**Product**
A 2 V stationary lead-acid cell of the vented OPzS type: free sulfuric acid and tubular positive plates. Banks of 24 cells give 48 V.

**Who needs it and why**
Operators of solar, telecom and substation plant need standby power that lasts for years and that their own fitters can look after.

**Performance**
- 600 Ah at the ten-hour rate, down to 1.80 V
- At least 230 A for one hour
- 15 years on float, with no acid escaping at the poles
- At most 52 kg filled, for two people with a sling

**Fit (DIN 40736-1 and our racks)**
- Footprint 206 x 145 mm and lid top 646 mm above the base, each within 1 mm
- Cells stand at 153 mm centres, short side to the aisle
- Two poles 108 mm apart on the long centre line; contact faces 671 mm above the base when new, within 3 mm
- Flexible cables with M8 lugs (8.4 mm hole, up to 4 mm thick), tightened to 12 N·m

**Service and safety**
- Acid level readable from the aisle
- Water added no more than once a year
- Acid density read with a hydrometer tube up to 18 mm across, which must not reach the plates
- A flame outside must not ignite the gas inside
- Polarity plain at a glance

**Environment**
Ventilated indoor battery rooms; acid of 1.24 kg/l, acid mist, hydrogen and oxygen.

**Volume and cost**
- 20,000 cells a year
- Middle of the market: buyers compare price, but also years of service

**Maker**
A battery works with a foundry, plate-making and forming lines, plastics and rubber shops, machining, presswork, sheet metal and finishing. Outside suppliers cover textiles, technical ceramics, sheet and film, fasteners, seals and electronics.

## Design

**1. What the brief loads the cell with**

- Current: I size the conductors for 258 A, 12% over the one-hour target.
- Acid head: 556 mm of acid at 1.24 kg/l presses on the foot of the walls with 6.8 kPa.
- Terminal: 12 N·m on an M8 bolt gives a preload of about 12 / (0.2 x 0.008) = 7.5 kN.
- Ageing: positive plates lengthen as their lead corrodes. I allow 10 mm, about 2% of a 440 mm plate.

**2. Six positives, because the footprint and the one-hour rate leave no better number**

A 4 mm wall with moulding draft leaves 126.7 mm across the stack at its foot. One positive, one negative and two separators take 9.2 + 5 + 2 x 2.7 = 19.6 mm. Six positives between seven negatives make 122.6 mm. Seven positives would need 142.2 mm.

Five fatter positives would fit, but their tubes would have a bore of about 12.5 mm. The active layer round a 3.8 mm spine would then be 4.4 mm deep instead of 2.4 mm, which hurts the one-hour rate.

Each positive has 17 tubes of 8.6 mm bore at 9.6 mm pitch. One tube holds about 18.8 cm³, so 102 tubes hold 1.91 litres. At 4 kg/l that is 7.6 kg, and at 12.5 g/Ah about 610 Ah. Fifteen tubes a plate would give about 540 Ah. Nineteen would be 182 mm wide, and the 186 mm separators would overhang them by under 2 mm a side. With 17 they overhang by 11 mm.

**3. Plates stand on the floor, and the poles slide**

Hung plates could grow downward under fixed poles, but plastic ledges would then carry most of the cell's dry weight for 15 years. Standing plates with poles fixed in the lid would push the lid off as they grow.

So the plates stand on a PP support, whose 32 mm ribs leave room below for shed material. Each pole slides in a sleeve of the lid, and the flexible cables follow it.

A PP jacket on the lead post carries two EPDM O-rings of 3.5 mm cord in 27.1 mm grooves. The sleeve's bore is 32.4 mm at the top and opens downward with draft, so the squeeze is 18 to 23% with the pole central. From its nominal height the pole rises 12 mm before the jacket's step meets the lid: 10 mm of growth and 2 mm of build tolerance. Both rings are still in the bore there.

**4. Keeping the positive mass in its tubes**

The spines are lead with 2% antimony, and fins centre them. Thick roots reach 15 mm into the woven polyester tubes, so 5 mm is left after 10 mm of growth. A PP bar with barbed stoppers shuts the lower ends and centres the spine tips.

**5. Packing a stack in a tapered box**

The negatives are pasted lead grids 5 mm thick. Ribbed microporous separators keep 2.7 mm between the plates. The container widens upward by 4 mm a side over the 459 mm sheets. Corrugated PVC end sheets fill the gap at the foot. At the top, two PP guards pack the stack with 4 mm legs. The guards also cover the separators below the filling opening, so the hydrometer stops on them.

**6. A container that shows its acid**

An opaque PP container would need a float gauge, and PP is less than half as stiff as SAN. Clear SAN shows the acid against two moulded lines, at 530 and 560 mm, on the side that faces the aisle. As a strip held at both ends, the long wall sees 0.0068 x 187² / (2 x 4²) = 7.4 MPa and bulges about 1 mm. That happens near the foot, where draft has already drawn the wall in by about 5 mm. Creep over 15 years adds to the bulge, and SAN under stress in acid may crack; both have to be tested.

The lines hold about 0.75 litre between them. Electrolysis uses 0.336 g of water per Ah, so this covers a mean gassing current of 0.25 A for a year.

**7. Current and torque through soft lead**

The preload on the 160 mm² contact face is about 47 MPa, under which lead would creep. A tinned brass insert therefore takes bolt and lug, and the clamping force closes within it. With a 4 mm lug and the spring washer flat, an M8 x 20 bolt reaches 20 - 7.6 = 12.4 mm into the insert.

At 258 A the contact face carries 1.6 A/mm² and the post's 24 mm section 0.6 A/mm². The 12 N·m puts 16T/πd³ = 4.4 MPa of shear in that section. The strap passes the torque to the plate lugs: the outer ones take 87 N on a 35 mm lever, or 8 MPa.

**8. A vent that drains, breathes and stops a flame**

The M24 x 3 plug leaves a hole of about 21 mm for the hydrometer. Two crossed baffles turn the gas so that droplets run back. A porous alumina disc, glued in round its rim, faces any flame outside. The plug stops on the lid's neck with its 2 mm gasket squeezed to 1.7 mm.

**Making the pieces at 20,000 cells a year**

- Injection moulding: container (SAN); lid, plug body and plug cap (ABS); support, bottom bars, guards, baffles and collars (PP). These need draft and even walls.
- Pressure die casting: positive grids, parted through the spines. Negative grids are die cast too, parted through the wires.
- Gravity die casting: posts, round their inserts. Straps are cast on over lugs and posts, so the post's foot is wider than its jacket and the mould can lift off.
- Jackets: moulded over the posts, on a coat of acid-proof sealant (not in the model yet); the O-ring grooves are then turned, so no parting line runs under a seal.
- Inserts: turned, knurled, tapped and tinned.
- Gaskets: cut from rubber strip.
- Bought: woven tubes, separators, end sheets, alumina discs, O-rings, bolts and washers.

**Order of assembly**

1. Slide the tubes on the positive grids, fill them and drive in the bottom bars. Paste and cure the negatives.
2. Cast the posts, coat them with sealant where the jackets will sit, and mould on the jackets.
3. Stack plates and separators, and cast on the straps.
4. Slide in the guards and add the end sheets.
5. Put the support into the container, lay the container on its side and push in the stack.
6. Fit the O-rings, glue on the lid, snap on the red and blue collars and test for leaks.
7. Fill and form the cell.
8. Put the baffles and the disc into the plug body and weld on its cap. Lay the gasket in its seat, screw in the plug, and fit washers and bolts.

**Check against the brief**

| Target | Verdict |
|---|---|
| 600 Ah | To be tested; about 610 Ah estimated, a thin margin |
| 230 A for one hour | To be tested; conductors sized for 258 A |
| 15 years, tight poles | Not met yet: the sealant that should keep acid from creeping behind the jackets is undrawn and unproven; service life to be tested |
| 52 kg filled | Met by estimate: 46 kg |
| Footprint, lid top | Drawn at 206 x 145 mm, 646 mm; first mouldings must show that shrinkage stays within the 1 mm |
| 153 mm centres | Met: 8 mm between rims |
| Poles | Met: 108 mm apart, faces at 671 mm within 2 mm |
| M8 lugs, 12 N·m | Fit met; torque on the lead to be tested |
| Level from the aisle | Met only if every cell's marked end faces the aisle; for cells turned about, the container needs lines on both ends |
| Yearly topping up | To be tested; 0.75 litre in reserve |
| Hydrometer | Met: 18 mm passes, guards cover the sheets |
| Outside flame | To be tested with the plug in. Not met with it out for water or hydrometer: the neck needs a porous ceramic funnel that stays in, dips into the acid and passes the 18 mm tube |
| Polarity | Met: red and blue collars |
| Middle-market cost | Not costed; pieces, tooling and line time for 20,000 cells a year have to be worked out |

**Weak spots, all open**

- The poles have no key in the lid, so the bolt torque reaches the plates. If the torque test strains the lead, neck and curb need flats.
- Only the plates' weight pushes a raised pole back down; the O-rings' friction against it has to be measured. If it holds the pole up, the rings need a softer rubber.
- A pole pushed against the lid's curb leaves about 12% squeeze on one side of the lower O-ring. If it leaks when tested there, the curb needs a closer bore.
- Acid can creep between post and jacket, behind the O-rings. Ring grooves in the post slow it, but don't seal it, so the post must get a coat of acid-proof sealant under its jacket. Before release, tests must show that the coat survives the hot PP and stays tight as it ages.
- After full travel the collar's skirt stands 6 mm above the curb, which then keeps out spills alone. Curb and collar must be made taller, to overlap even there.
- After 10 mm of growth the top of the positive strap stands 3 mm above the lower acid line, and only the negative strap still holds the guards down. Both lines must go up 5 mm, and the guards need a catch of their own.

design.py (build123d, millimetres) builds the pieces and their assembly, and ends with product, the parts list, where each made piece names the folder of its shop programs. Its other words: bodies: what moves as one, the first standing still; joins: how the copies of a body hold; joints: a tree, each at 0 in the pose drawn; holds_by: the pair that keeps a setting, or hand, or load; flexible: thin and springy; stops: copies that meet at the end of a range; order: each copy with the way it comes from, and how far; show: about six seconds of the product at work; comes_out: pulls right out; yearly: how many are made in a year; spec: the ratings, loads, sizes and flows of such a product; tools: tool points with their payload; fills: oil, gas, sand, potting or vacuum in a vessel, not drawn.

FILE: design.py
"""2 V vented lead-acid cell with tubular plates, 6 OPzS 600 (DIN 40736-1)."""
from math import atan2, degrees, hypot, isclose, radians, tan

from build123d import *


GRID_LEAD = {"grade": "lead PbSb2 with selenium", "material": "zinc"}
POLE_LEAD = {"grade": "lead PbSb3", "material": "brass CC754S"}
POSITIVE_PASTE = {"grade": "red lead and lead oxide, formed to lead dioxide", "material": "cement"}
NEGATIVE_PASTE = {"grade": "lead oxide with expander, formed to sponge lead", "material": "cement"}

# Container and lid
LENGTH, WIDTH, CORNER_R = 206, 145, 7.5
RIM_Z, LID_Z = 628, 646
WALL, FLOOR_R = 4, 1.5
DRAFT = 0.5  # the least that the long core draws with
MOULD_DRAFT, LEAD_IN = 0.75, 20  # on the small round mouldings
TONGUE_W, TONGUE_H, TONGUE_CHAMFER, GLUE_GAP = 1.7, 14, 0.4, 0.5  # the rim's tongue dips into glue in the lid's groove
GATE_D, GATE_DEPTH = 16, 0.8  # a dimple keeps the sprue's scar off the rack
LEVELS_Z, LEVEL_Y, LEVEL_L, LEVEL_W, LEVEL_DEPTH = (530, 560), 10, 40, 1.2, 0.4  # acid minimum and maximum
LID_H, LID_EDGE_R, LID_DRAFT, SPIGOT_H = LID_Z - RIM_Z, 4, 1.5, 10
DECK, SKIRT, LID_WALL, SPIGOT_CHAMFER = 3, WALL - TONGUE_W - GLUE_GAP, 2.5, 1.2
LID_RIB_T, LID_RIB_H, LID_RIB_PITCH = 1.8, 9, 54

# Bottom support
STACK_Z = 36
RIBS, RIB_PITCH, RIB_T, RIB_L = 4, 46, 4.2, 125.5
WEBS, WEB_PITCH, WEB_T, WEB_L, WEB_H = 3, 45, 3, 186.5, 14

# Plates
POSITIVES = 6
NEGATIVE_W, PLATE_H = 164, 440
LUG_X, LUG_W, LUG_H = 25, 20, 41
CAST_DRAFT = 3
TUBES, TUBE_PITCH, TUBE_BORE, CLOTH_T = 17, 9.6, 8.6, 0.3  # together as wide as the negative plate
SPINE_D, ROOT_H, ROOT_CONE = 3.8, 15, 1  # the roots still shut the tubes when the spines have grown
FINS, FIN_PITCH, FIN_L, FIN_T, FIN_FLANK = 4, 85, 10, 1.2, 20  # centre the spine in its tube
TOP_BAR_H, TOP_BAR_T = 10, 5.5
BOTTOM_BAR_H, STOPPER_H, STOPPER_LAND, STOPPER_LEAD, GRIP = 3, 6, 2.8, 8, 0.1
BARB_D = 8.9  # on each stopper; it stretches the cloth 3.5%, within the pitch
NEGATIVE_T, FRAME_W, FOOT_W, FOOT_H = 5, 3, 26, 8  # the feet stay on their ribs with the plate against either wall
UPRIGHTS, UPRIGHT_W, UPRIGHT_T = 7, 3.2, 4  # the negative grid's wires
RUNGS, RUNG_W, RUNG_T = 27, 2.4, 3
POSITIVE_W, TUBE_D, TUBE_TOP = TUBES * TUBE_PITCH, TUBE_BORE + 2 * CLOTH_T, PLATE_H - TOP_BAR_H
MASS_Z = BOTTOM_BAR_H + STOPPER_H
WINDOW_W, WINDOW_H = NEGATIVE_W - 2 * FRAME_W, TUBE_TOP - FOOT_H - FRAME_W
WINDOW_Z = TUBE_TOP - WINDOW_H / 2

# Separators and end sheets
SHEET_H = 459
SEPARATOR_W, SEPARATOR_T, BACK_T = 186, 2.7, 0.6
RIDGES, RIDGE_PITCH, RIDGE_W, RIDGE_SLANT, RIDGE_END = 27, 11, 1.6, 15, 1
HOLE_D, HOLE_PITCH, HOLE_ROWS, FLANKS, FLANK_PITCH = 3.4, 6.5, 70, 50, 3.7
END_T, END_FOIL = 2, 0.5  # over the corrugations, and the foil itself
GUARD_L, GUARD_W, GUARD_H, GUARD_T, GUARD_LIP = 65, 28.5, 15.5, 2.5, 0.8  # length and section
LEG_W, LEG_H, LEG_T = 20, 28, 4  # as thick as the wall leans away from the stack
PLATE_PITCH = NEGATIVE_T + TUBE_D + 2 * SEPARATOR_T
STACK_T = POSITIVES * PLATE_PITCH + NEGATIVE_T

# Poles
POLE_X, POLE_Z = 54, 671
STRAP_Z, STRAP_T, STRAP_W, STRAP_END, STRAP_DRAFT = STACK_Z + PLATE_H + LUG_H, 12, 27, 3.5, 2
PAD_D, PAD_ROOT = 40, 70  # the strap's wing under the post
POST_D, SHOULDER_D, SHOULDER_Z, RING_Z = 32.5, 30, 566, 560  # a little over the jacket, so that the strap's die lifts off
STEM_D, POST_TOP_D, POST_TOP_Z, SLOPE = 26, 24, 660, 0.5
JACKET_D = 32
NECK_D, JACKET_TOP_Z = 29, 656
KEYS_Z, KEY_D, KEY_W, KEY_FLANK = (580, 590, 600, 610), 24, 4, 20  # ring grooves against creeping acid
SEALS_Z, SEAL_BORE, SEAL_CORD, GLAND_D, GLAND_W = (619, 626), 27, 3.5, 27.1, 4.5  # squeezed 20%
SLEEVE_BORE, SLEEVE_H, GROWTH = 32.4, 34, 10  # the positive pole rises in it as the plates grow
CURB_D, CURB_BORE, CURB_H = 34.5, 29.6, 8  # on the sleeve: it keeps spills out and stops the jacket's step
POLE_PLAY = 2  # a pole may stand so much high or low in the lid
TRAVEL = GROWTH + POLE_PLAY
STEP_Z = LID_Z - DECK - TRAVEL
INSERT_D, INSERT_L = 18, 28  # its face takes a cable lug M8 (DIN 46235)
KNURL_D, ANCHOR_D, ANCHOR_W, ANCHOR_AT, INSERT_CHAMFER = 16, 13, 3, 19, 0.5
CATCH_D, CATCH_AT, CATCH_W = 17.2, 4.2, 2.4  # the groove that the collar snaps into
BOLT_D, BOLT_PITCH, BOLT_L, BOLT_AF, BOLT_HEAD, HEAD_BEVEL = 8, 1.25, 20, 13, 5.3, 30  # ISO 4017
THREAD_DEPTH, TAP_DRILL, DRILL_DEPTH = 19, 6.8, 23
WASHER_BORE, WASHER_D, WASHER_T = 8.4, 16, 1.6
SPRING_BORE, SPRING_D, SPRING_T, SPRING_H, SPRING_TURN = 8.2, 14.8, 2, 3.6, 0.97
COLLAR_STEPS = ((40.5, 13.5), (30, 17.5), (22.5, 20.5))  # diameter, height over the lid
COLLAR_WALL, COLLAR_DRAFT, COLLAR_R, COLLAR_BORE = 2, 3, 1, 17.4
COLLAR_LIFT = POLE_PLAY  # clear of the lid, so that it also snaps on a low pole
INSERT_HEAD = POLE_Z - POST_TOP_Z

# Vent plug
PLUG_D, PLUG_Z, SEAM_Z, SEAM_W, PLUG_TOP_Z, CAP_R = 37.5, 656, 665.5, 1, 683, 2.5
FILLER_D, FILLER_PITCH, FILLER_L = 24, 3, 14  # thread M24 x 3
PLUG_WALL, CHAMBER_D, PLUG_PLAY, THROAT_D, THREAD_R = 2, 26, 0.3, 16, 0.5
DRIVE_RIBS, DRIVE_RIB_T, DRIVE_RIB_H = 4, 1.6, 2  # in the throat; the core unscrews the body by them
CORING_D, CORING_W, CORING_H = 31, 1.6, 6.5  # a ring groove keeps the body's walls even
GASKET_D, GASKET_T, SEAT_D, SEAT_DEPTH = 30, 2, 33.5, 1.7  # the plug stops on the neck at 15% squeeze
BAFFLE_H, BAFFLE_WALL, SLOT_L, SLOT_W, SLOT_PITCH = 6.5, 1.6, 10, 2.5, 12
DOG_W, DOG_H = 5, 1.2  # keys one baffle across the other
ARRESTER_D, ARRESTER_T, ARRESTER_CHAMFER, SOCKET_D = 30, 7, 0.3, 30.4  # bedded in glue on a ledge and round its rim
VENTS, VENT_D, VENT_CIRCLE = 6, 2, 14
SEAT_Z, BAFFLE_Z = PLUG_Z - SEAT_DEPTH, PLUG_Z + PLUG_WALL + DOG_H
ARRESTER_Z = BAFFLE_Z + 2 * BAFFLE_H + PLUG_PLAY

ON_FLOOR = (Align.CENTER, Align.CENTER, Align.MIN)
HANGING = (Align.CENTER, Align.CENTER, Align.MAX)
UPRIGHT = (Align.CENTER, Align.MIN)


def lean(height, angle=DRAFT):
    return height * tan(radians(angle))


def row(count, pitch):
    return [(i - (count - 1) / 2) * pitch for i in range(count)]


def pad(length, width, z, height, angle=DRAFT):
    """A rectangle at z, narrowing upward or downward."""
    with BuildPart() as block:
        with BuildSketch():
            Rectangle(length, width)
        extrude(amount=abs(height), taper=angle)
    return Location((0, 0, z), (0 if height > 0 else 180, 0, 0)) * block.part


def slab(outline, thick, angle=CAST_DRAFT):
    """An upright plate, drafted both ways from the parting in its middle."""
    with BuildPart() as plate:
        extrude(outline, amount=thick / 2)
        draft(plate.faces().filter_by(Plane.XY, reverse=True), Plane.XY, angle)
        mirror(about=Plane.XY)
    return Rot(X=90) * plate.part


def footprint(inset, z, height, angle=DRAFT):
    """The cell's outline less an inset, narrowing from z upward or downward."""
    with BuildPart() as block:
        add(pad(LENGTH - 2 * inset, WIDTH - 2 * inset, z, height, angle))
        fillet(block.edges().sort_by(Axis.Z)[4:8], CORNER_R - inset)
    return block.part


def boss(d, z, height, angle=MOULD_DRAFT):
    """A round of diameter d at z, narrowing upward or downward."""
    return Solid.make_cone(d / 2, d / 2 - lean(abs(height), angle), abs(height), Plane((0, 0, z), z_dir=(0, 0, height)))


def ring(bore, outside, thick):
    with BuildPart() as flat:
        Cylinder(outside / 2, thick, align=ON_FLOOR)
        Hole(bore / 2)
    return flat.part


def diamond(across, along):
    return Polygon((across / 2, 0), (0, along / 2), (-across / 2, 0), (0, -along / 2))


def make_container():
    with BuildPart() as container:
        add(footprint(0, RIM_Z, -RIM_Z))
        fillet(container.edges().group_by(Axis.Z)[0], WALL + FLOOR_R / 3)
        add(footprint(WALL - TONGUE_W, RIM_Z, TONGUE_H))
        room = footprint(WALL - lean(TONGUE_H), RIM_Z + TONGUE_H, WALL - RIM_Z - TONGUE_H)
        add(room.fillet(FLOOR_R, room.edges().group_by(Axis.Z)[0]), mode=Mode.SUBTRACT)
        chamfer(container.edges().group_by(Axis.Z)[-1], TONGUE_CHAMFER)
        add(boss(GATE_D, 0, GATE_DEPTH, 90 - LEAD_IN), mode=Mode.SUBTRACT)
        with Locations(*[(lean(RIM_Z - z) - LENGTH / 2, LEVEL_Y, z) for z in LEVELS_Z]):
            Box(2 * LEVEL_DEPTH, LEVEL_L, LEVEL_W, mode=Mode.SUBTRACT)
    return container.part


def make_lid():
    """Origin on the container's rim."""
    under, seat = LID_H - DECK, SEAT_Z - RIM_Z
    spigot = WALL + GLUE_GAP - lean(under)
    with BuildPart() as lid:
        add(footprint(0, 0, LID_H, LID_DRAFT))
        fillet(lid.edges().group_by(Axis.Z)[-1], LID_EDGE_R)
        add(footprint(SKIRT, 0, under), mode=Mode.SUBTRACT)
        # Spigot, glued into the container's mouth
        add(footprint(spigot, under, -under - SPIGOT_H))
        chamfer(lid.edges().group_by(Axis.Z)[0], SPIGOT_CHAMFER)
        add(footprint(spigot + LID_WALL, -SPIGOT_H, under + SPIGOT_H), mode=Mode.SUBTRACT)
        for length, turn in ((LENGTH, 0), (WIDTH, 90)):
            rib = pad(length - 2 * spigot - LID_WALL, LID_RIB_T, under, -LID_RIB_H)
            with Locations(Rot(Z=turn)), GridLocations(0, LID_RIB_PITCH, 1, 2):
                add(rib)
        # Pole sleeves, with a curb on top and a lead-in for the O-rings
        with GridLocations(2 * POLE_X, 0, 2, 1):
            add(boss(SLEEVE_BORE + 2 * DECK, under, DECK - SLEEVE_H))
            add(boss(CURB_D, LID_H, CURB_H))
            add(boss(CURB_BORE, under, DECK + CURB_H, DRAFT), mode=Mode.SUBTRACT)
            add(boss(SLEEVE_BORE, under, DECK - SLEEVE_H, -DRAFT), mode=Mode.SUBTRACT)
            add(boss(SLEEVE_BORE + LID_WALL, LID_H - SLEEVE_H, GLAND_W, LEAD_IN), mode=Mode.SUBTRACT)
        # Filling neck: a hollow boss round the threaded tube, with the gasket's seat on top
        add(boss(PLUG_D, seat + SEAT_DEPTH, LID_H - seat - SEAT_DEPTH, -MOULD_DRAFT))
        add(boss(PLUG_D - 2 * PLUG_WALL, under, seat - LID_WALL - under), mode=Mode.SUBTRACT)
        add(boss(FILLER_D + 2 * DECK, seat, under - seat))
        with Locations((0, 0, seat + SEAT_DEPTH)):
            CounterBoreHole(FILLER_D / 2, SEAT_D / 2, SEAT_DEPTH, FILLER_L)
    return lid.part


def prism(thick, length, height):
    """A wall of the support; its foot clears the fillet of the container's floor."""
    return pad(thick, length, FLOOR_R, height - FLOOR_R) + pad(thick, length - 2 * FLOOR_R, FLOOR_R, -FLOOR_R)


def make_support():
    """The plates stand on the ribs, and shed mass settles between them."""
    rib, web = prism(RIB_T, RIB_L, STACK_Z - WALL), prism(WEB_T, WEB_L, WEB_H)
    with BuildPart() as support:
        with GridLocations(RIB_PITCH, 0, RIBS, 1):
            add(rib)
        with GridLocations(0, WEB_PITCH, 1, WEBS):
            add(web, rotation=(0, 0, 90))
    return support.part


def lug(thick):
    """Origin at its tip."""
    with BuildSketch() as outline:
        Rectangle(LUG_W, LUG_H + TOP_BAR_H / 2, align=(Align.CENTER, Align.MAX))
    return slab(outline.sketch, thick)


def spine():
    """One finned spine; its root shuts the top of the tube."""
    root, tip = (TUBE_BORE + GRIP) / 2, BOTTOM_BAR_H
    with BuildPart() as rod:
        with BuildSketch(Plane.XZ):
            Polygon((0, tip), (SPINE_D / 2, tip), (SPINE_D / 2, TUBE_TOP - ROOT_H - ROOT_CONE),
                    (root, TUBE_TOP - ROOT_H), (root, TUBE_TOP + ROOT_CONE), (0, TUBE_TOP + ROOT_CONE), align=None)
        revolve(axis=Axis.Z)
        for i in range(1, FINS + 1):
            with BuildSketch(Plane.XZ if i % 2 else Plane.YZ):
                with Locations((0, i * FIN_PITCH)):
                    Trapezoid(FIN_L, root, 90 - FIN_FLANK, rotation=90, align=UPRIGHT)
                mirror(about=Plane.YZ)
            extrude(amount=FIN_T / 2, both=True)
    return rod.part


def make_positive_grid():
    """All pieces of a plate have their origin where the plate stands on the ribs."""
    rod = spine()
    with BuildPart() as grid:
        with BuildSketch() as top_bar:
            with Locations((0, TUBE_TOP)):
                Rectangle(POSITIVE_W, TOP_BAR_H, align=UPRIGHT)
        add(slab(top_bar.sketch, TOP_BAR_T))
        add(Pos(-LUG_X, 0, PLATE_H + LUG_H) * lug(TOP_BAR_T))
        with GridLocations(TUBE_PITCH, 0, TUBES, 1):
            add(rod)
    return grid.part


def make_gauntlet():
    """Polyester tubes, woven in one piece and set stiff with resin."""
    with BuildPart() as gauntlet:
        with BuildSketch(Plane.XY.offset(BOTTOM_BAR_H)):
            Rectangle(POSITIVE_W, 2 * CLOTH_T)
            with GridLocations(TUBE_PITCH, 0, TUBES, 1):
                Circle(TUBE_D / 2)
                Circle(TUBE_BORE / 2, mode=Mode.SUBTRACT)
        extrude(amount=TUBE_TOP - BOTTOM_BAR_H)
    return gauntlet.part


def make_positive_mass():
    """The filling of one tube."""
    with BuildPart() as mass:
        with BuildSketch(Plane.XY.offset(MASS_Z)):
            Circle(TUBE_BORE / 2)
        extrude(amount=TUBE_TOP - ROOT_H - ROOT_CONE - MASS_Z)
        add(spine(), mode=Mode.SUBTRACT)
    return mass.part


def make_bottom_bar():
    """A barbed stopper for each tube, with a tight recess that centres the spine's tip."""
    with BuildPart() as bar:
        with BuildSketch(Plane.XY.offset(BOTTOM_BAR_H).rotated((180, 0, 0))):
            SlotOverall(POSITIVE_W, TUBE_D)
        extrude(amount=BOTTOM_BAR_H, taper=MOULD_DRAFT)
        with Locations((0, 0, BOTTOM_BAR_H)), GridLocations(TUBE_PITCH, 0, TUBES, 1):
            Cylinder((TUBE_BORE + GRIP) / 2, STOPPER_LAND, align=ON_FLOOR)
            add(boss(BARB_D, STOPPER_LAND, STOPPER_H - STOPPER_LAND, STOPPER_LEAD))
            Cylinder((SPINE_D - GRIP) / 2, STOPPER_LAND, align=ON_FLOOR, mode=Mode.SUBTRACT)
            add(boss(SPINE_D - GRIP, STOPPER_LAND, STOPPER_H - STOPPER_LAND, -STOPPER_LEAD), mode=Mode.SUBTRACT)
    return bar.part


def window():
    """The room inside the negative grid's frame."""
    with BuildSketch() as outline:
        with Locations((0, WINDOW_Z)):
            Rectangle(WINDOW_W, WINDOW_H)
    return slab(outline.sketch, NEGATIVE_T, -CAST_DRAFT)


def lattice():
    """Diamond wires, thinner than the frame so that the paste closes over them."""
    with BuildPart() as wires:
        with BuildSketch(Plane.XY.offset(WINDOW_Z)):
            with GridLocations(WINDOW_W / (UPRIGHTS + 1), 0, UPRIGHTS, 1):
                diamond(UPRIGHT_W, UPRIGHT_T)
        extrude(amount=(WINDOW_H + FRAME_W) / 2, both=True)
        with BuildSketch(Plane.YZ):
            with Locations((0, WINDOW_Z)), GridLocations(0, WINDOW_H / (RUNGS + 1), 1, RUNGS):
                diamond(RUNG_T, RUNG_W)
        extrude(amount=(WINDOW_W + FRAME_W) / 2, both=True)
    return wires.part


def make_negative_grid():
    with BuildPart() as grid:
        with BuildSketch() as frame:
            with Locations((0, FOOT_H)):
                Rectangle(NEGATIVE_W, PLATE_H - FOOT_H, align=UPRIGHT)
            with GridLocations((RIBS - 1) * RIB_PITCH, 0, 2, 1):
                Rectangle(FOOT_W, FOOT_H, align=UPRIGHT)
        add(slab(frame.sketch, NEGATIVE_T))
        add(Pos(LUG_X, 0, PLATE_H + LUG_H) * lug(NEGATIVE_T))
        add(window(), mode=Mode.SUBTRACT)
        add(lattice())
    return grid.part


def make_negative_mass():
    with BuildPart() as mass:
        add(window())
        add(lattice(), mode=Mode.SUBTRACT)
    return mass.part


def make_separator():
    """Microporous phenolic sheet, lying flat. Its slanted ridges face the positive plate and let the gas rise."""
    side, end, slope = SEPARATOR_W / 2 - RIDGE_END, SHEET_H / 2 - RIDGE_END, lean(1, RIDGE_SLANT)
    with BuildPart() as separator:
        Box(SEPARATOR_W, SHEET_H, BACK_T, align=ON_FLOOR)
        with BuildSketch(Plane.XY.offset(BACK_T)):
            for x in row(RIDGES, RIDGE_PITCH):
                low, high = (Vector(x + slope * y, y) for y in (max((-side - x) / slope, -end), min((side - x) / slope, end)))
                SlotCenterPoint((low + high) / 2, high, RIDGE_W)
        extrude(amount=SEPARATOR_T - BACK_T)
    return separator.part


def make_end_sheet():
    """Perforated, corrugated foil, lying flat: it packs the stack and gives to a thick one. The waves have straight flanks"""
    rise = END_T - END_FOIL
    outline, slant = Wire.make_rect(hypot(FLANK_PITCH, rise), SHEET_H), degrees(atan2(rise, FLANK_PITCH))
    flanks = []
    for i, x in enumerate(row(FLANKS, FLANK_PITCH)):
        rows = HOLE_ROWS - 1 + i % 2 if 0 < i < FLANKS - 1 else 0
        holes = [Wire.make_circle(HOLE_D / 2, Plane((0, y, 0), z_dir=(0, 0, -1))) for y in row(rows, HOLE_PITCH)]
        flanks.append(Location((x, SHEET_H / 2, rise / 2), (0, slant if i % 2 else -slant, 0)) * Face(outline, holes))
    with BuildPart() as sheet:
        extrude(flanks, amount=END_FOIL, dir=(0, 0, 1), clean=False)
    return sheet.part


def make_guard():
    """Half a channel between the rows of lugs: it holds the sheets down, and keeps the hydrometer off them. Origin on the stack's top edge.
    Its leg reaches down behind the end sheet to the outer plate's top bar, and packs the stack against the wall."""
    with BuildPart() as guard:
        with Locations((0, GUARD_L / 2 - LEG_T - GUARD_LIP)):
            add(pad(GUARD_W, GUARD_L, 0, GUARD_H))
            add(pad(GUARD_W - 2 * GUARD_T, 2 * GUARD_L, GUARD_H, GUARD_T - GUARD_H), mode=Mode.SUBTRACT)
        with Locations((0, -LEG_T / 2)):
            add(pad(LEG_W, LEG_T, 0, -LEG_H))
    return guard.part


def make_insert():
    """Origin on the pole face; the shank is knurled."""
    with BuildPart() as insert:
        Cylinder(INSERT_D / 2, INSERT_HEAD, align=HANGING)
        chamfer(insert.edges().sort_by(Axis.Z)[-1], INSERT_CHAMFER)
        Cylinder(KNURL_D / 2, INSERT_L, align=HANGING)
        for d, depth, width in ((CATCH_D, CATCH_AT, CATCH_W), (ANCHOR_D, ANCHOR_AT, ANCHOR_W)):
            add(Pos(Z=-depth - width) * ring(d, 2 * INSERT_D, width), mode=Mode.SUBTRACT)
        CounterSinkHole(BOLT_D / 2, BOLT_D / 2 + INSERT_CHAMFER, THREAD_DEPTH, 90)
        Hole(TAP_DRILL / 2, DRILL_DEPTH)
    return insert.part


def make_post():
    """Cast round the insert; its shoulders slope for the split die. Origin level with the lid's top."""
    insert = make_insert()
    grooves = [(POST_D, RING_Z, KEY_W), *((STEM_D, z, KEY_W) for z in KEYS_Z),
               (STEM_D, sum(SEALS_Z) / 2, SEALS_Z[1] - SEALS_Z[0] + GLAND_W + KEY_W)]
    with BuildPart() as post:
        with BuildSketch(Plane.XZ.shift_origin((0, 0, -LID_Z))):
            Polygon((0, STRAP_Z), (POST_D / 2, STRAP_Z), (POST_D / 2, SHOULDER_Z - SLOPE), (SHOULDER_D / 2, SHOULDER_Z),
                    (STEM_D / 2, SHOULDER_Z + SLOPE), (STEM_D / 2, JACKET_TOP_Z), (POST_TOP_D / 2, JACKET_TOP_Z + SLOPE),
                    (POST_TOP_D / 2, POST_TOP_Z - SLOPE), (INSERT_D / 2, POST_TOP_Z), (0, POST_TOP_Z), align=None)
            for d, z, width in grooves:
                with Locations((d / 2, z)):
                    Trapezoid(width, (STEM_D - KEY_D) / 2, 90 - KEY_FLANK, rotation=90, align=UPRIGHT, mode=Mode.SUBTRACT)
        revolve(axis=Axis.Z)
        with Locations((0, 0, POLE_Z - LID_Z)):
            Hole(ANCHOR_D / 2, INSERT_L)
            add(insert, mode=Mode.SUBTRACT)
    return post.part


def jacket_blank():
    """Moulded into the post's grooves; a step under its neck, and a lead-in on top."""
    with BuildPart() as blank:
        with BuildSketch(Plane.XZ.shift_origin((0, 0, -LID_Z))):
            Polygon((INSERT_D / 2, SHOULDER_Z), (SHOULDER_D / 2, SHOULDER_Z), (JACKET_D / 2, SHOULDER_Z + SLOPE),
                    (JACKET_D / 2, STEP_Z - SLOPE / 4), (CURB_BORE / 2, STEP_Z), (NECK_D / 2, STEP_Z + SLOPE),
                    (NECK_D / 2, JACKET_TOP_Z - SEAL_CORD), (NECK_D / 2 - SLOPE, JACKET_TOP_Z - SLOPE / 4),
                    (STEM_D / 2, JACKET_TOP_Z), (INSERT_D / 2, JACKET_TOP_Z), align=None)
        revolve(axis=Axis.Z)
        add(make_post(), mode=Mode.SUBTRACT)
    return blank.part


def make_jacket():
    """The two glands are turned, so that no parting line runs under an O-ring."""
    with BuildPart() as jacket:
        add(jacket_blank())
        for z in SEALS_Z:
            add(Pos(Z=z - LID_Z - GLAND_W / 2) * ring(GLAND_D, 2 * JACKET_D, GLAND_W), mode=Mode.SUBTRACT)
    return jacket.part


def strap(lugs, lug_t):
    """Cast on over the lugs and the post's foot; origin at the middle of the lugs' tips, the post toward +x."""
    end, reach = ((lugs - 1) * PLATE_PITCH + lug_t) / 2 + STRAP_END, POLE_X - LUG_X
    with BuildPart() as bar:
        with BuildSketch(Plane.XY.offset(-STRAP_T / 2)) as plan:
            with BuildLine():
                Polyline((-STRAP_W / 2, 0), (-STRAP_W / 2, end), (STRAP_W / 2, end),
                         (STRAP_W / 2, PAD_ROOT / 2), (reach + PAD_D / 2, PAD_D / 3), (reach + PAD_D / 2, 0))
                mirror(about=Plane.XZ)
            make_face()
            fillet(plan.vertices().group_by(Axis.X)[-1], PAD_D / 2)
            fillet(plan.vertices().filter_by(lambda corner: isclose(abs(corner.X), STRAP_W / 2)), STRAP_END)
        extrude(amount=STRAP_T, dir=(0, 0, 1))
        draft(bar.faces().filter_by(Plane.XY, reverse=True), Plane.XY, STRAP_DRAFT)
        for y in row(lugs, PLATE_PITCH):
            add(Pos(Y=y) * lug(lug_t), mode=Mode.SUBTRACT)
        add(Pos(reach, 0, LID_Z - STRAP_Z) * make_post(), mode=Mode.SUBTRACT)
    return bar.part


def make_positive_strap():
    return strap(POSITIVES, TOP_BAR_T)


def make_negative_strap():
    return strap(POSITIVES + 1, NEGATIVE_T)


def make_collar():
    """A stepped shell that covers the seal, with a lip that snaps into the insert; origin on the lid."""
    feet = (COLLAR_LIFT, *(top for _, top in COLLAR_STEPS))
    with BuildPart() as collar:
        for (d, top), foot in zip(COLLAR_STEPS, feet):
            add(boss(d, foot, top - foot, COLLAR_DRAFT))
        fillet(collar.edges().filter_by(GeomType.CIRCLE).sort_by(Axis.Z)[1:], COLLAR_R)
        for (d, top), foot in zip(COLLAR_STEPS, feet):
            add(boss(d - 2 * COLLAR_WALL, foot - COLLAR_WALL, top - foot, COLLAR_DRAFT), mode=Mode.SUBTRACT)
        Hole(COLLAR_BORE / 2)
        add(boss(INSERT_D, feet[-1] - COLLAR_WALL, COLLAR_WALL, LEAD_IN), mode=Mode.SUBTRACT)
    return collar.part


def make_plug_body():
    """Origin on the face that bears on the gasket."""
    seam, ledge, top = SEAM_Z - PLUG_Z, ARRESTER_Z - PLUG_Z, PLUG_TOP_Z - PLUG_WALL - PLUG_Z
    rib = pad(2 * DRIVE_RIB_H, DRIVE_RIB_T, -FILLER_L, FILLER_L + PLUG_WALL)
    with BuildPart() as body:
        Cylinder(FILLER_D / 2, FILLER_L, align=HANGING)
        chamfer(body.edges().sort_by(Axis.Z)[0], FILLER_PITCH / 2)
        add(boss(PLUG_D, 0, seam))
        fillet(body.edges().filter_by_position(Axis.Z, -THREAD_R, THREAD_R).sort_by(SortBy.LENGTH)[0], THREAD_R)
        add(boss(PLUG_D - 2 * PLUG_WALL - PLUG_PLAY, seam, top - seam))
        add(boss(CORING_D + 2 * CORING_W, 0, CORING_H) - boss(CORING_D, 0, CORING_H, -MOULD_DRAFT), mode=Mode.SUBTRACT)
        # The arrester's socket, the baffles' chamber and the throat
        add(boss(SOCKET_D, ledge, top - ledge, -MOULD_DRAFT), mode=Mode.SUBTRACT)
        add(boss(CHAMBER_D, PLUG_WALL, ledge, -MOULD_DRAFT), mode=Mode.SUBTRACT)
        add(boss(THROAT_D, PLUG_WALL, -PLUG_WALL - FILLER_L), mode=Mode.SUBTRACT)
        with PolarLocations(THROAT_D / 2, DRIVE_RIBS):
            add(rib)
    return body.part


def make_baffle():
    """A slotted cup. Two are stacked crosswise, so that the gas turns and its droplets run back."""
    bore = CHAMBER_D - 2 * BAFFLE_WALL
    with BuildPart() as baffle:
        Cylinder(CHAMBER_D / 2, BAFFLE_H, align=ON_FLOOR)
        # Two dogs under the floor drop into two notches in the rim of the next
        with BuildSketch():
            Rectangle(CHAMBER_D, DOG_W)
            Circle(bore / 2, mode=Mode.SUBTRACT)
        extrude(amount=-DOG_H)
        add(boss(CHAMBER_D - PLUG_PLAY, BAFFLE_H, -BAFFLE_H - DOG_H), mode=Mode.INTERSECT)
        add(boss(bore, BAFFLE_H, BAFFLE_WALL - BAFFLE_H), mode=Mode.SUBTRACT)
        with Locations((0, 0, BAFFLE_H)):
            Box(DOG_W + PLUG_PLAY, CHAMBER_D, DOG_H + PLUG_PLAY, align=HANGING, mode=Mode.SUBTRACT)
        with BuildSketch():
            with GridLocations(0, SLOT_PITCH, 1, 2):
                SlotOverall(SLOT_L, SLOT_W)
        extrude(amount=BAFFLE_WALL, mode=Mode.SUBTRACT)
    return baffle.part


def make_flame_arrester():
    """Open-pored alumina: gas passes, a flame does not."""
    with BuildPart() as disc:
        Cylinder(ARRESTER_D / 2, ARRESTER_T, align=ON_FLOOR)
        chamfer(disc.edges().filter_by(GeomType.CIRCLE), ARRESTER_CHAMFER)
    return disc.part


def make_plug_cap():
    height = PLUG_TOP_Z - SEAM_Z - SEAM_W
    with BuildPart() as cap:
        add(boss(PLUG_D, 0, height))
        fillet(cap.edges().sort_by(Axis.Z)[-1], CAP_R)
        add(boss(PLUG_D - 2 * PLUG_WALL, 0, height - PLUG_WALL), mode=Mode.SUBTRACT)
        # A ring holds the arrester's rim down on its ledge
        reach = ARRESTER_Z + ARRESTER_T + PLUG_WALL - PLUG_TOP_Z
        add(boss(ARRESTER_D - 2 * ARRESTER_CHAMFER, height - PLUG_WALL, reach))
        add(boss(CHAMBER_D, height - PLUG_WALL, reach, -MOULD_DRAFT), mode=Mode.SUBTRACT)
        with PolarLocations(VENT_CIRCLE / 2, VENTS):
            Hole(VENT_D / 2)
    return cap.part


def make_gasket():
    return ring(FILLER_D, GASKET_D, GASKET_T)


def make_washer():
    return ring(WASHER_BORE, WASHER_D, WASHER_T)


def make_spring_washer():
    """DIN 127 B, free height 4: only nipped as the cell is delivered, and pressed flat once a connector is on."""
    radius, rise = (SPRING_BORE + SPRING_D) / 4, SPRING_H - SPRING_T
    with BuildPart() as washer:
        with BuildLine():
            Helix(rise / SPRING_TURN, rise, radius, lefthand=True)
        with BuildSketch(Plane.XZ):
            with Locations((radius, 0)):
                Rectangle((SPRING_D - SPRING_BORE) / 2, SPRING_T, align=UPRIGHT)
        sweep(is_frenet=True)
    return washer.part


def make_bolt():
    with BuildPart() as bolt:
        with BuildSketch():
            RegularPolygon(BOLT_AF / 2, 6, major_radius=False)
        extrude(amount=BOLT_HEAD)
        add(boss(BOLT_AF, BOLT_HEAD, -BOLT_HEAD, HEAD_BEVEL - 90), mode=Mode.INTERSECT)
        Cylinder(BOLT_D / 2, BOLT_L, align=HANGING)
        chamfer(bolt.edges().sort_by(Axis.Z)[0], BOLT_PITCH / 2)
    return bolt.part


def make_o_ring():
    with BuildPart() as seal:
        Torus((SEAL_BORE + SEAL_CORD) / 2, SEAL_CORD / 2)
    return seal.part


POSITIVES_Y, NEGATIVES_Y = row(POSITIVES, PLATE_PITCH), row(POSITIVES + 1, PLATE_PITCH)
POLES_X = (-POLE_X, POLE_X)  # positive, negative
SHEET_Z = STACK_Z + SHEET_H / 2

if __name__ == "__main__":
    positive_grid, gauntlet, positive_mass, bottom_bar = make_positive_grid(), make_gauntlet(), make_positive_mass(), make_bottom_bar()
    negative_grid, negative_mass, separator, end_sheet = make_negative_grid(), make_negative_mass(), make_separator(), make_end_sheet()
    post, insert, jacket, o_ring, collar = make_post(), make_insert(), make_jacket(), make_o_ring(), make_collar()
    washer, spring_washer, bolt, baffle, guard = make_washer(), make_spring_washer(), make_bolt(), make_baffle(), make_guard()
    assembly = Compound(children=[
        Location((0, 0, 0)) * make_container(),  # Container-1
        Location((0, 0, RIM_Z)) * make_lid(),  # Lid-1
        Location((0, 0, WALL)) * make_support(),  # Support-1
        *[Location((0, y, STACK_Z)) * positive_grid for y in POSITIVES_Y],  # Positive grid
        *[Location((0, y, STACK_Z)) * gauntlet for y in POSITIVES_Y],  # Gauntlet
        *[Location((x, y, STACK_Z)) * positive_mass for y in POSITIVES_Y for x in row(TUBES, TUBE_PITCH)],  # Positive mass
        *[Location((0, y, STACK_Z)) * bottom_bar for y in POSITIVES_Y],  # Bottom bar
        *[Location((0, y, STACK_Z)) * negative_grid for y in NEGATIVES_Y],  # Negative grid
        *[Location((0, y, STACK_Z)) * negative_mass for y in NEGATIVES_Y],  # Negative mass
        *[Location((0, y + side * (TUBE_D / 2 + SEPARATOR_T), SHEET_Z), (90 * side, 0, 0)) * separator for y in POSITIVES_Y for side in (-1, 1)],  # Separator
        *[Rot(Z=turn) * Location((0, -STACK_T / 2, STACK_Z), (90 + DRAFT, 0, 0)) * end_sheet for turn in (0, 180)],  # End sheet
        *[Rot(Z=turn) * Location((0, -STACK_T / 2, STACK_Z + SHEET_H)) * guard for turn in (0, 180)],  # Guard
        Location((-LUG_X, 0, STRAP_Z), (0, 0, 180)) * make_positive_strap(),  # Positive strap-1
        Location((LUG_X, 0, STRAP_Z)) * make_negative_strap(),  # Negative strap-1
        *[Location((x, 0, LID_Z)) * post for x in POLES_X],  # Post
        *[Location((x, 0, POLE_Z)) * insert for x in POLES_X],  # Insert
        *[Location((x, 0, LID_Z)) * jacket for x in POLES_X],  # Jacket
        *[Location((x, 0, z)) * o_ring for x in POLES_X for z in SEALS_Z],  # O-ring
        Location((-POLE_X, 0, LID_Z)) * collar,  # Red collar-1
        Location((POLE_X, 0, LID_Z)) * collar,  # Blue collar-1
        *[Location((x, 0, POLE_Z)) * washer for x in POLES_X],  # Washer
        *[Location((x, 0, POLE_Z + WASHER_T), (0, 0, -90)) * spring_washer for x in POLES_X],  # Spring washer
        *[Location((x, 0, POLE_Z + WASHER_T + SPRING_H)) * bolt for x in POLES_X],  # Bolt
        Location((0, 0, SEAT_Z)) * make_gasket(),  # Gasket-1
        Location((0, 0, PLUG_Z)) * make_plug_body(),  # Plug body-1
        *[Location((0, 0, BAFFLE_Z + i * BAFFLE_H), (0, 0, 90 * i)) * baffle for i in range(2)],  # Baffle
        Location((0, 0, ARRESTER_Z)) * make_flame_arrester(),  # Flame arrester-1
        Location((0, 0, SEAM_Z + SEAM_W)) * make_plug_cap(),  # Plug cap-1
    ])

PLUS, MINUS = range(1, POSITIVES + 1), range(1, POSITIVES + 2)
ABOVE, BELOW, FRONT, BEHIND = [0, 0, 1], [0, 0, -1], [0, -1, 0], [0, 1, 0]
STRAPS = {1: "Positive strap-1", 2: "Negative strap-1"}
BOLTS = ("positive bolt", "negative bolt")
GREY, LEAD_GREY = "#b9b9b9 plastic", "#55565a"


def fillings(plate):
    return [f"Positive mass-{(plate - 1) * TUBES + i + 1}" for i in range(TUBES)]


def put(*copies, way=ABOVE, travel=40):
    return {"put": list(copies), "from": way, "travel": travel}


def pour(*copies):
    return {"put": list(copies), "in_place": "poured"}


product = {
    "name": "2 V stationary lead-acid cell, 6 OPzS 600",
    "yearly": 20000,
    "pieces": {
        "Container": {"folder": "container", "material": "SAN", "finish": "clear #320a64 plastic"},
        "Lid": {"folder": "lid", "material": "ABS", "finish": GREY,
                "threads": [{"male": False, "d": FILLER_D, "pitch": FILLER_PITCH, "from": [0, 0, SEAT_Z - RIM_Z], "to": [0, 0, LID_H - DECK]}]},
        "Support": {"folder": "support", "material": "PP", "finish": "#a9a0b8 plastic"},
        "Positive grid": {"folder": "positive_grid", **GRID_LEAD, "finish": LEAD_GREY},
        "Gauntlet": {"bought": f"woven polyester battery gauntlet, {TUBES} tubes {TUBE_BORE} x {TUBE_TOP - BOTTOM_BAR_H} at {TUBE_PITCH}",
                     "material": "fabric", "finish": "#6b4a38 plastic", "grams": 40},
        "Positive mass": {"folder": "positive_mass", **POSITIVE_PASTE, "finish": "#33221c"},
        "Bottom bar": {"folder": "bottom_bar", "material": "PP", "finish": "#d8c890 plastic"},
        "Negative grid": {"folder": "negative_grid", **GRID_LEAD, "finish": LEAD_GREY},
        "Negative mass": {"folder": "negative_mass", **NEGATIVE_PASTE, "finish": "#34343a"},
        "Separator": {"bought": f"ribbed microporous battery separator {SEPARATOR_W} x {SHEET_H} x {SEPARATOR_T}, 70% open pores of 0.5 um",
                      "material": "microporous phenolic resin", "finish": "#7c3024 plastic", "grams": 40},
        "End sheet": {"bought": f"perforated corrugated PVC battery spacer {FLANKS * FLANK_PITCH:.0f} x {SHEET_H} x {END_T}",
                      "material": "PVC", "finish": "#c9b4d2 plastic", "grams": 40, "flexible": True},
        "Guard": {"folder": "guard", "material": "PP", "finish": "#c9b4d2 plastic"},
        "Positive strap": {"folder": "positive_strap", **POLE_LEAD, "finish": LEAD_GREY},
        "Negative strap": {"folder": "negative_strap", **POLE_LEAD, "finish": LEAD_GREY},
        "Post": {"folder": "post", **POLE_LEAD, "finish": LEAD_GREY},
        "Insert": {"folder": "insert", "material": "brass C360", "finish": "tin",
                   "threads": [{"male": False, "d": BOLT_D, "pitch": BOLT_PITCH, "from": [0, 0, 0], "to": [0, 0, -THREAD_DEPTH]}]},
        "Jacket": {"folder": "jacket", "material": "PP", "finish": "#2c2c30 plastic"},
        "Red collar": {"folder": "collar", "material": "PP", "finish": "#ee2630 plastic"},
        "Blue collar": {"folder": "collar", "material": "PP", "finish": "#0c7ccc plastic"},
        "Gasket": {"folder": "gasket", "material": "rubber EPDM", "grade": "EPDM, 40 Shore A", "finish": "black rubber"},
        "Plug body": {"folder": "plug_body", "material": "ABS", "finish": GREY,
                      "threads": [{"male": True, "d": FILLER_D, "pitch": FILLER_PITCH, "from": [0, 0, 0], "to": [0, 0, -FILLER_L]}]},
        "Baffle": {"folder": "baffle", "material": "PP", "finish": "white plastic"},
        "Flame arrester": {"bought": f"porous alumina filter disc {ARRESTER_D} x {ARRESTER_T}, 40% open pores of 50 um",
                           "material": "porous ceramic", "finish": "white ceramic", "grams": 11},
        "Plug cap": {"folder": "plug_cap", "material": "ABS", "finish": GREY},
        "O-ring": {"bought": f"ORING {SEAL_BORE}x{SEAL_CORD}", "material": "rubber EPDM"},
        "Washer": {"bought": "ISO7089 M8", "material": "stainless steel 316", "finish": "stainless steel"},
        "Spring washer": {"bought": "spring lock washer DIN 127 B8", "material": "stainless spring steel 301", "finish": "stainless steel", "grams": 2},
        "Bolt": {"bought": "ISO4017 M8x20", "material": "stainless steel 316", "finish": "stainless steel"},
    },
    "bodies": {
        "cell": ["Container-1"],
        "positive set": [STRAPS[1], "Post-1", "Insert-1", "Jacket-1", "O-ring-1", "O-ring-2", "Red collar-1", "Washer-1", "Spring washer-1",
                         *[copy for n in PLUS for copy in (f"Positive grid-{n}", f"Bottom bar-{n}", f"Gauntlet-{n}", *fillings(n))]],
        "plug": ["Plug body-1", "Baffle-1", "Baffle-2", "Flame arrester-1", "Plug cap-1"],
        "positive bolt": ["Bolt-1"],
        "negative bolt": ["Bolt-2"],
    },
    "joins": [
        ["Lid-1", "Container-1", "glue"],  # gap-filling polyurethane
        ["Negative grid-1", "Support-1", "rests"],  # all seven stand on the ribs, tied by their strap
        # The bar is driven onto the spines' tips, and its barbs into the gauntlet's tubes
        *[[f"Bottom bar-{n}", f"{piece}-{n}", "press"] for n in PLUS for piece in ("Positive grid", "Gauntlet")],
        # No adhesive: curing cements the paste to its grid
        *[[mass, f"Positive grid-{n}", "glue"] for n in PLUS for mass in fillings(n)],
        *[[f"Negative mass-{n}", f"Negative grid-{n}", "glue"] for n in MINUS],
        # Cast, not moulded: each strap's melt fuses with lugs and post, and each post freezes round its knurled insert
        *[[STRAPS[1], f"Positive grid-{n}", "overmould"] for n in PLUS],
        *[[STRAPS[2], f"Negative grid-{n}", "overmould"] for n in MINUS],
        *[[STRAPS[n], f"Post-{n}", "overmould"] for n in STRAPS],
        *[[f"Post-{n}", f"Insert-{n}", "overmould"] for n in STRAPS],
        *[[f"Jacket-{n}", f"Post-{n}", "overmould"] for n in STRAPS],  # injection moulded into the post's grooves
        ["Red collar-1", "Insert-1", "snap"],
        ["Blue collar-1", "Insert-2", "snap"],
        ["Flame arrester-1", "Plug body-1", "glue"],
        ["Plug cap-1", "Plug body-1", "weld"],  # ultrasonic; the ridge that melts on the body's rim is not drawn
    ],
    "joints": [
        {"name": "growth", "type": "slide", "on": "cell", "moves": "positive set", "at": [-POLE_X, 0, LID_Z], "axis": ABOVE,
         "range": [0, TRAVEL], "holds_by": "load"},
        {"name": "plug", "type": "screw", "on": "cell", "moves": "plug", "at": [0, 0, PLUG_Z], "axis": ABOVE,
         "pitch": FILLER_PITCH, "range": [0, 1800], "comes_out": True, "holds_by": ["Gasket-1", "Plug body-1"]},
        *[{"name": name, "type": "screw", "on": body, "moves": name, "at": [x, 0, POLE_Z], "axis": ABOVE,
           "pitch": BOLT_PITCH, "range": [0, 4860], "comes_out": True, "holds_by": [f"Spring washer-{n}", f"Bolt-{n}"]}
          for n, name, body, x in zip(STRAPS, BOLTS, ("positive set", "cell"), POLES_X)],
    ],
    "stops": [
        {"joint": "growth", "at": 0, "between": ["Bottom bar-1", "Support-1"]},  # all six bars stand on the ribs
        {"joint": "growth", "at": TRAVEL, "between": ["Jacket-1", "Lid-1"]},
        {"joint": "plug", "at": 0, "between": ["Plug body-1", "Lid-1"]},
    ],
    "order": [
        *[{"group": f"positive {n}", "steps": [{"put": [f"Positive grid-{n}"]}, put(f"Gauntlet-{n}", way=BELOW, travel=PLATE_H),
                                               pour(*fillings(n)), put(f"Bottom bar-{n}", way=BELOW)]} for n in PLUS],
        # The negative paste is stiff, and is pressed into the grid
        *[{"group": f"negative {n}", "steps": [{"put": [f"Negative grid-{n}"]}, pour(f"Negative mass-{n}")]} for n in MINUS],
        # Post and jacket are cast and moulded in place. The strap comes onto the stack as its die does,
        # from above, and is poured there round the lugs and the post's foot
        *[{"group": f"pole {n}", "steps": [{"put": [f"Insert-{n}"]}, put(f"Post-{n}", way=BELOW), put(f"Jacket-{n}", travel=120), put(STRAPS[n], way=BELOW)]} for n in STRAPS],
        {"group": "stack", "steps": [
            {"put": ["@negative 1"]},
            *[put(layer, way=BEHIND) for n in PLUS for layer in (f"Separator-{2 * n - 1}", f"@positive {n}", f"Separator-{2 * n}", f"@negative {n + 1}")],
            put("@pole 1"), put("@pole 2"),
            *[put(f"{piece}-{n}", way=way, travel=WIDTH) for piece in ("Guard", "End sheet") for n, way in ((1, FRONT), (2, BEHIND))]]},
        {"group": "vent", "steps": [{"put": ["Plug body-1"]}, put("Baffle-1"), put("Baffle-2"), put("Flame arrester-1"), put("Plug cap-1")]},
        {"put": ["Container-1"]},
        put("Support-1", travel=LID_Z),
        put("@stack", travel=LID_Z),  # pushed out of its clamp into the container, which lies on its side
        put("O-ring-1", "O-ring-3", travel=60),
        put("O-ring-2", "O-ring-4", travel=60),
        put("Lid-1", travel=60),
        put("Red collar-1", "Blue collar-1"),
        put("Gasket-1"),  # before this the cell is tested for leaks, filled with acid and formed
        put("@vent"),
        put("Washer-1", "Washer-2"),
        put("Spring washer-1", "Spring washer-2"),
        put("Bolt-1", "Bolt-2"),
    ],
    "show": [
        {"move": {"positive bolt": 2520, "negative bolt": 2520}, "seconds": 1.5},
        {"move": {"positive bolt": 0, "negative bolt": 0}, "seconds": 1.5},
        {"move": {"plug": 1800}, "seconds": 1.5},
        {"move": {"plug": 0}, "seconds": 1.5},
    ],
    "fills": [{"in": "Container-1", "of": "sulfuric acid in water, 1.24 kg/l", "litres": 6.8}],  # up to between the level lines; 3 more soak into the pores
    "spec": {
        "size": [LENGTH, WIDTH, PLUG_TOP_Z], "grams": 46000,
        # Current and loss at the one-hour rate; fuse, breaker and cut-off belong to the bank
        "volts": 2, "amps": 258, "hz": 0, "ka": 4.35, "watts_lost": 31, "cooling": "AN",
        "mates": [["Bolt-1", "stud M8"], ["Bolt-2", "stud M8"]],  # no studs: each bolt clamps a lug M8 on its tapped insert
        "loads": [{"joint": name, "newton_metres": 12} for name in BOLTS],
        # Hydrogen and oxygen with acid mist: past both baffles, through the arrester and out of the cap. The pores are not drawn
        "flows": [{"of": "air", "bar": 0.01, "in": [0, 0, RIM_Z], "out": [VENT_CIRCLE / 2, 0, PLUG_TOP_Z - PLUG_WALL / 2]}],
        # Both bolts come out, with the bank's breaker open; the cell keeps its 2 V, and is lifted in a sling
        "swap": {"pull": ABOVE, "grip": "Container-1", "release": "positive bolt", "live": False, "tools": True},
    },
}
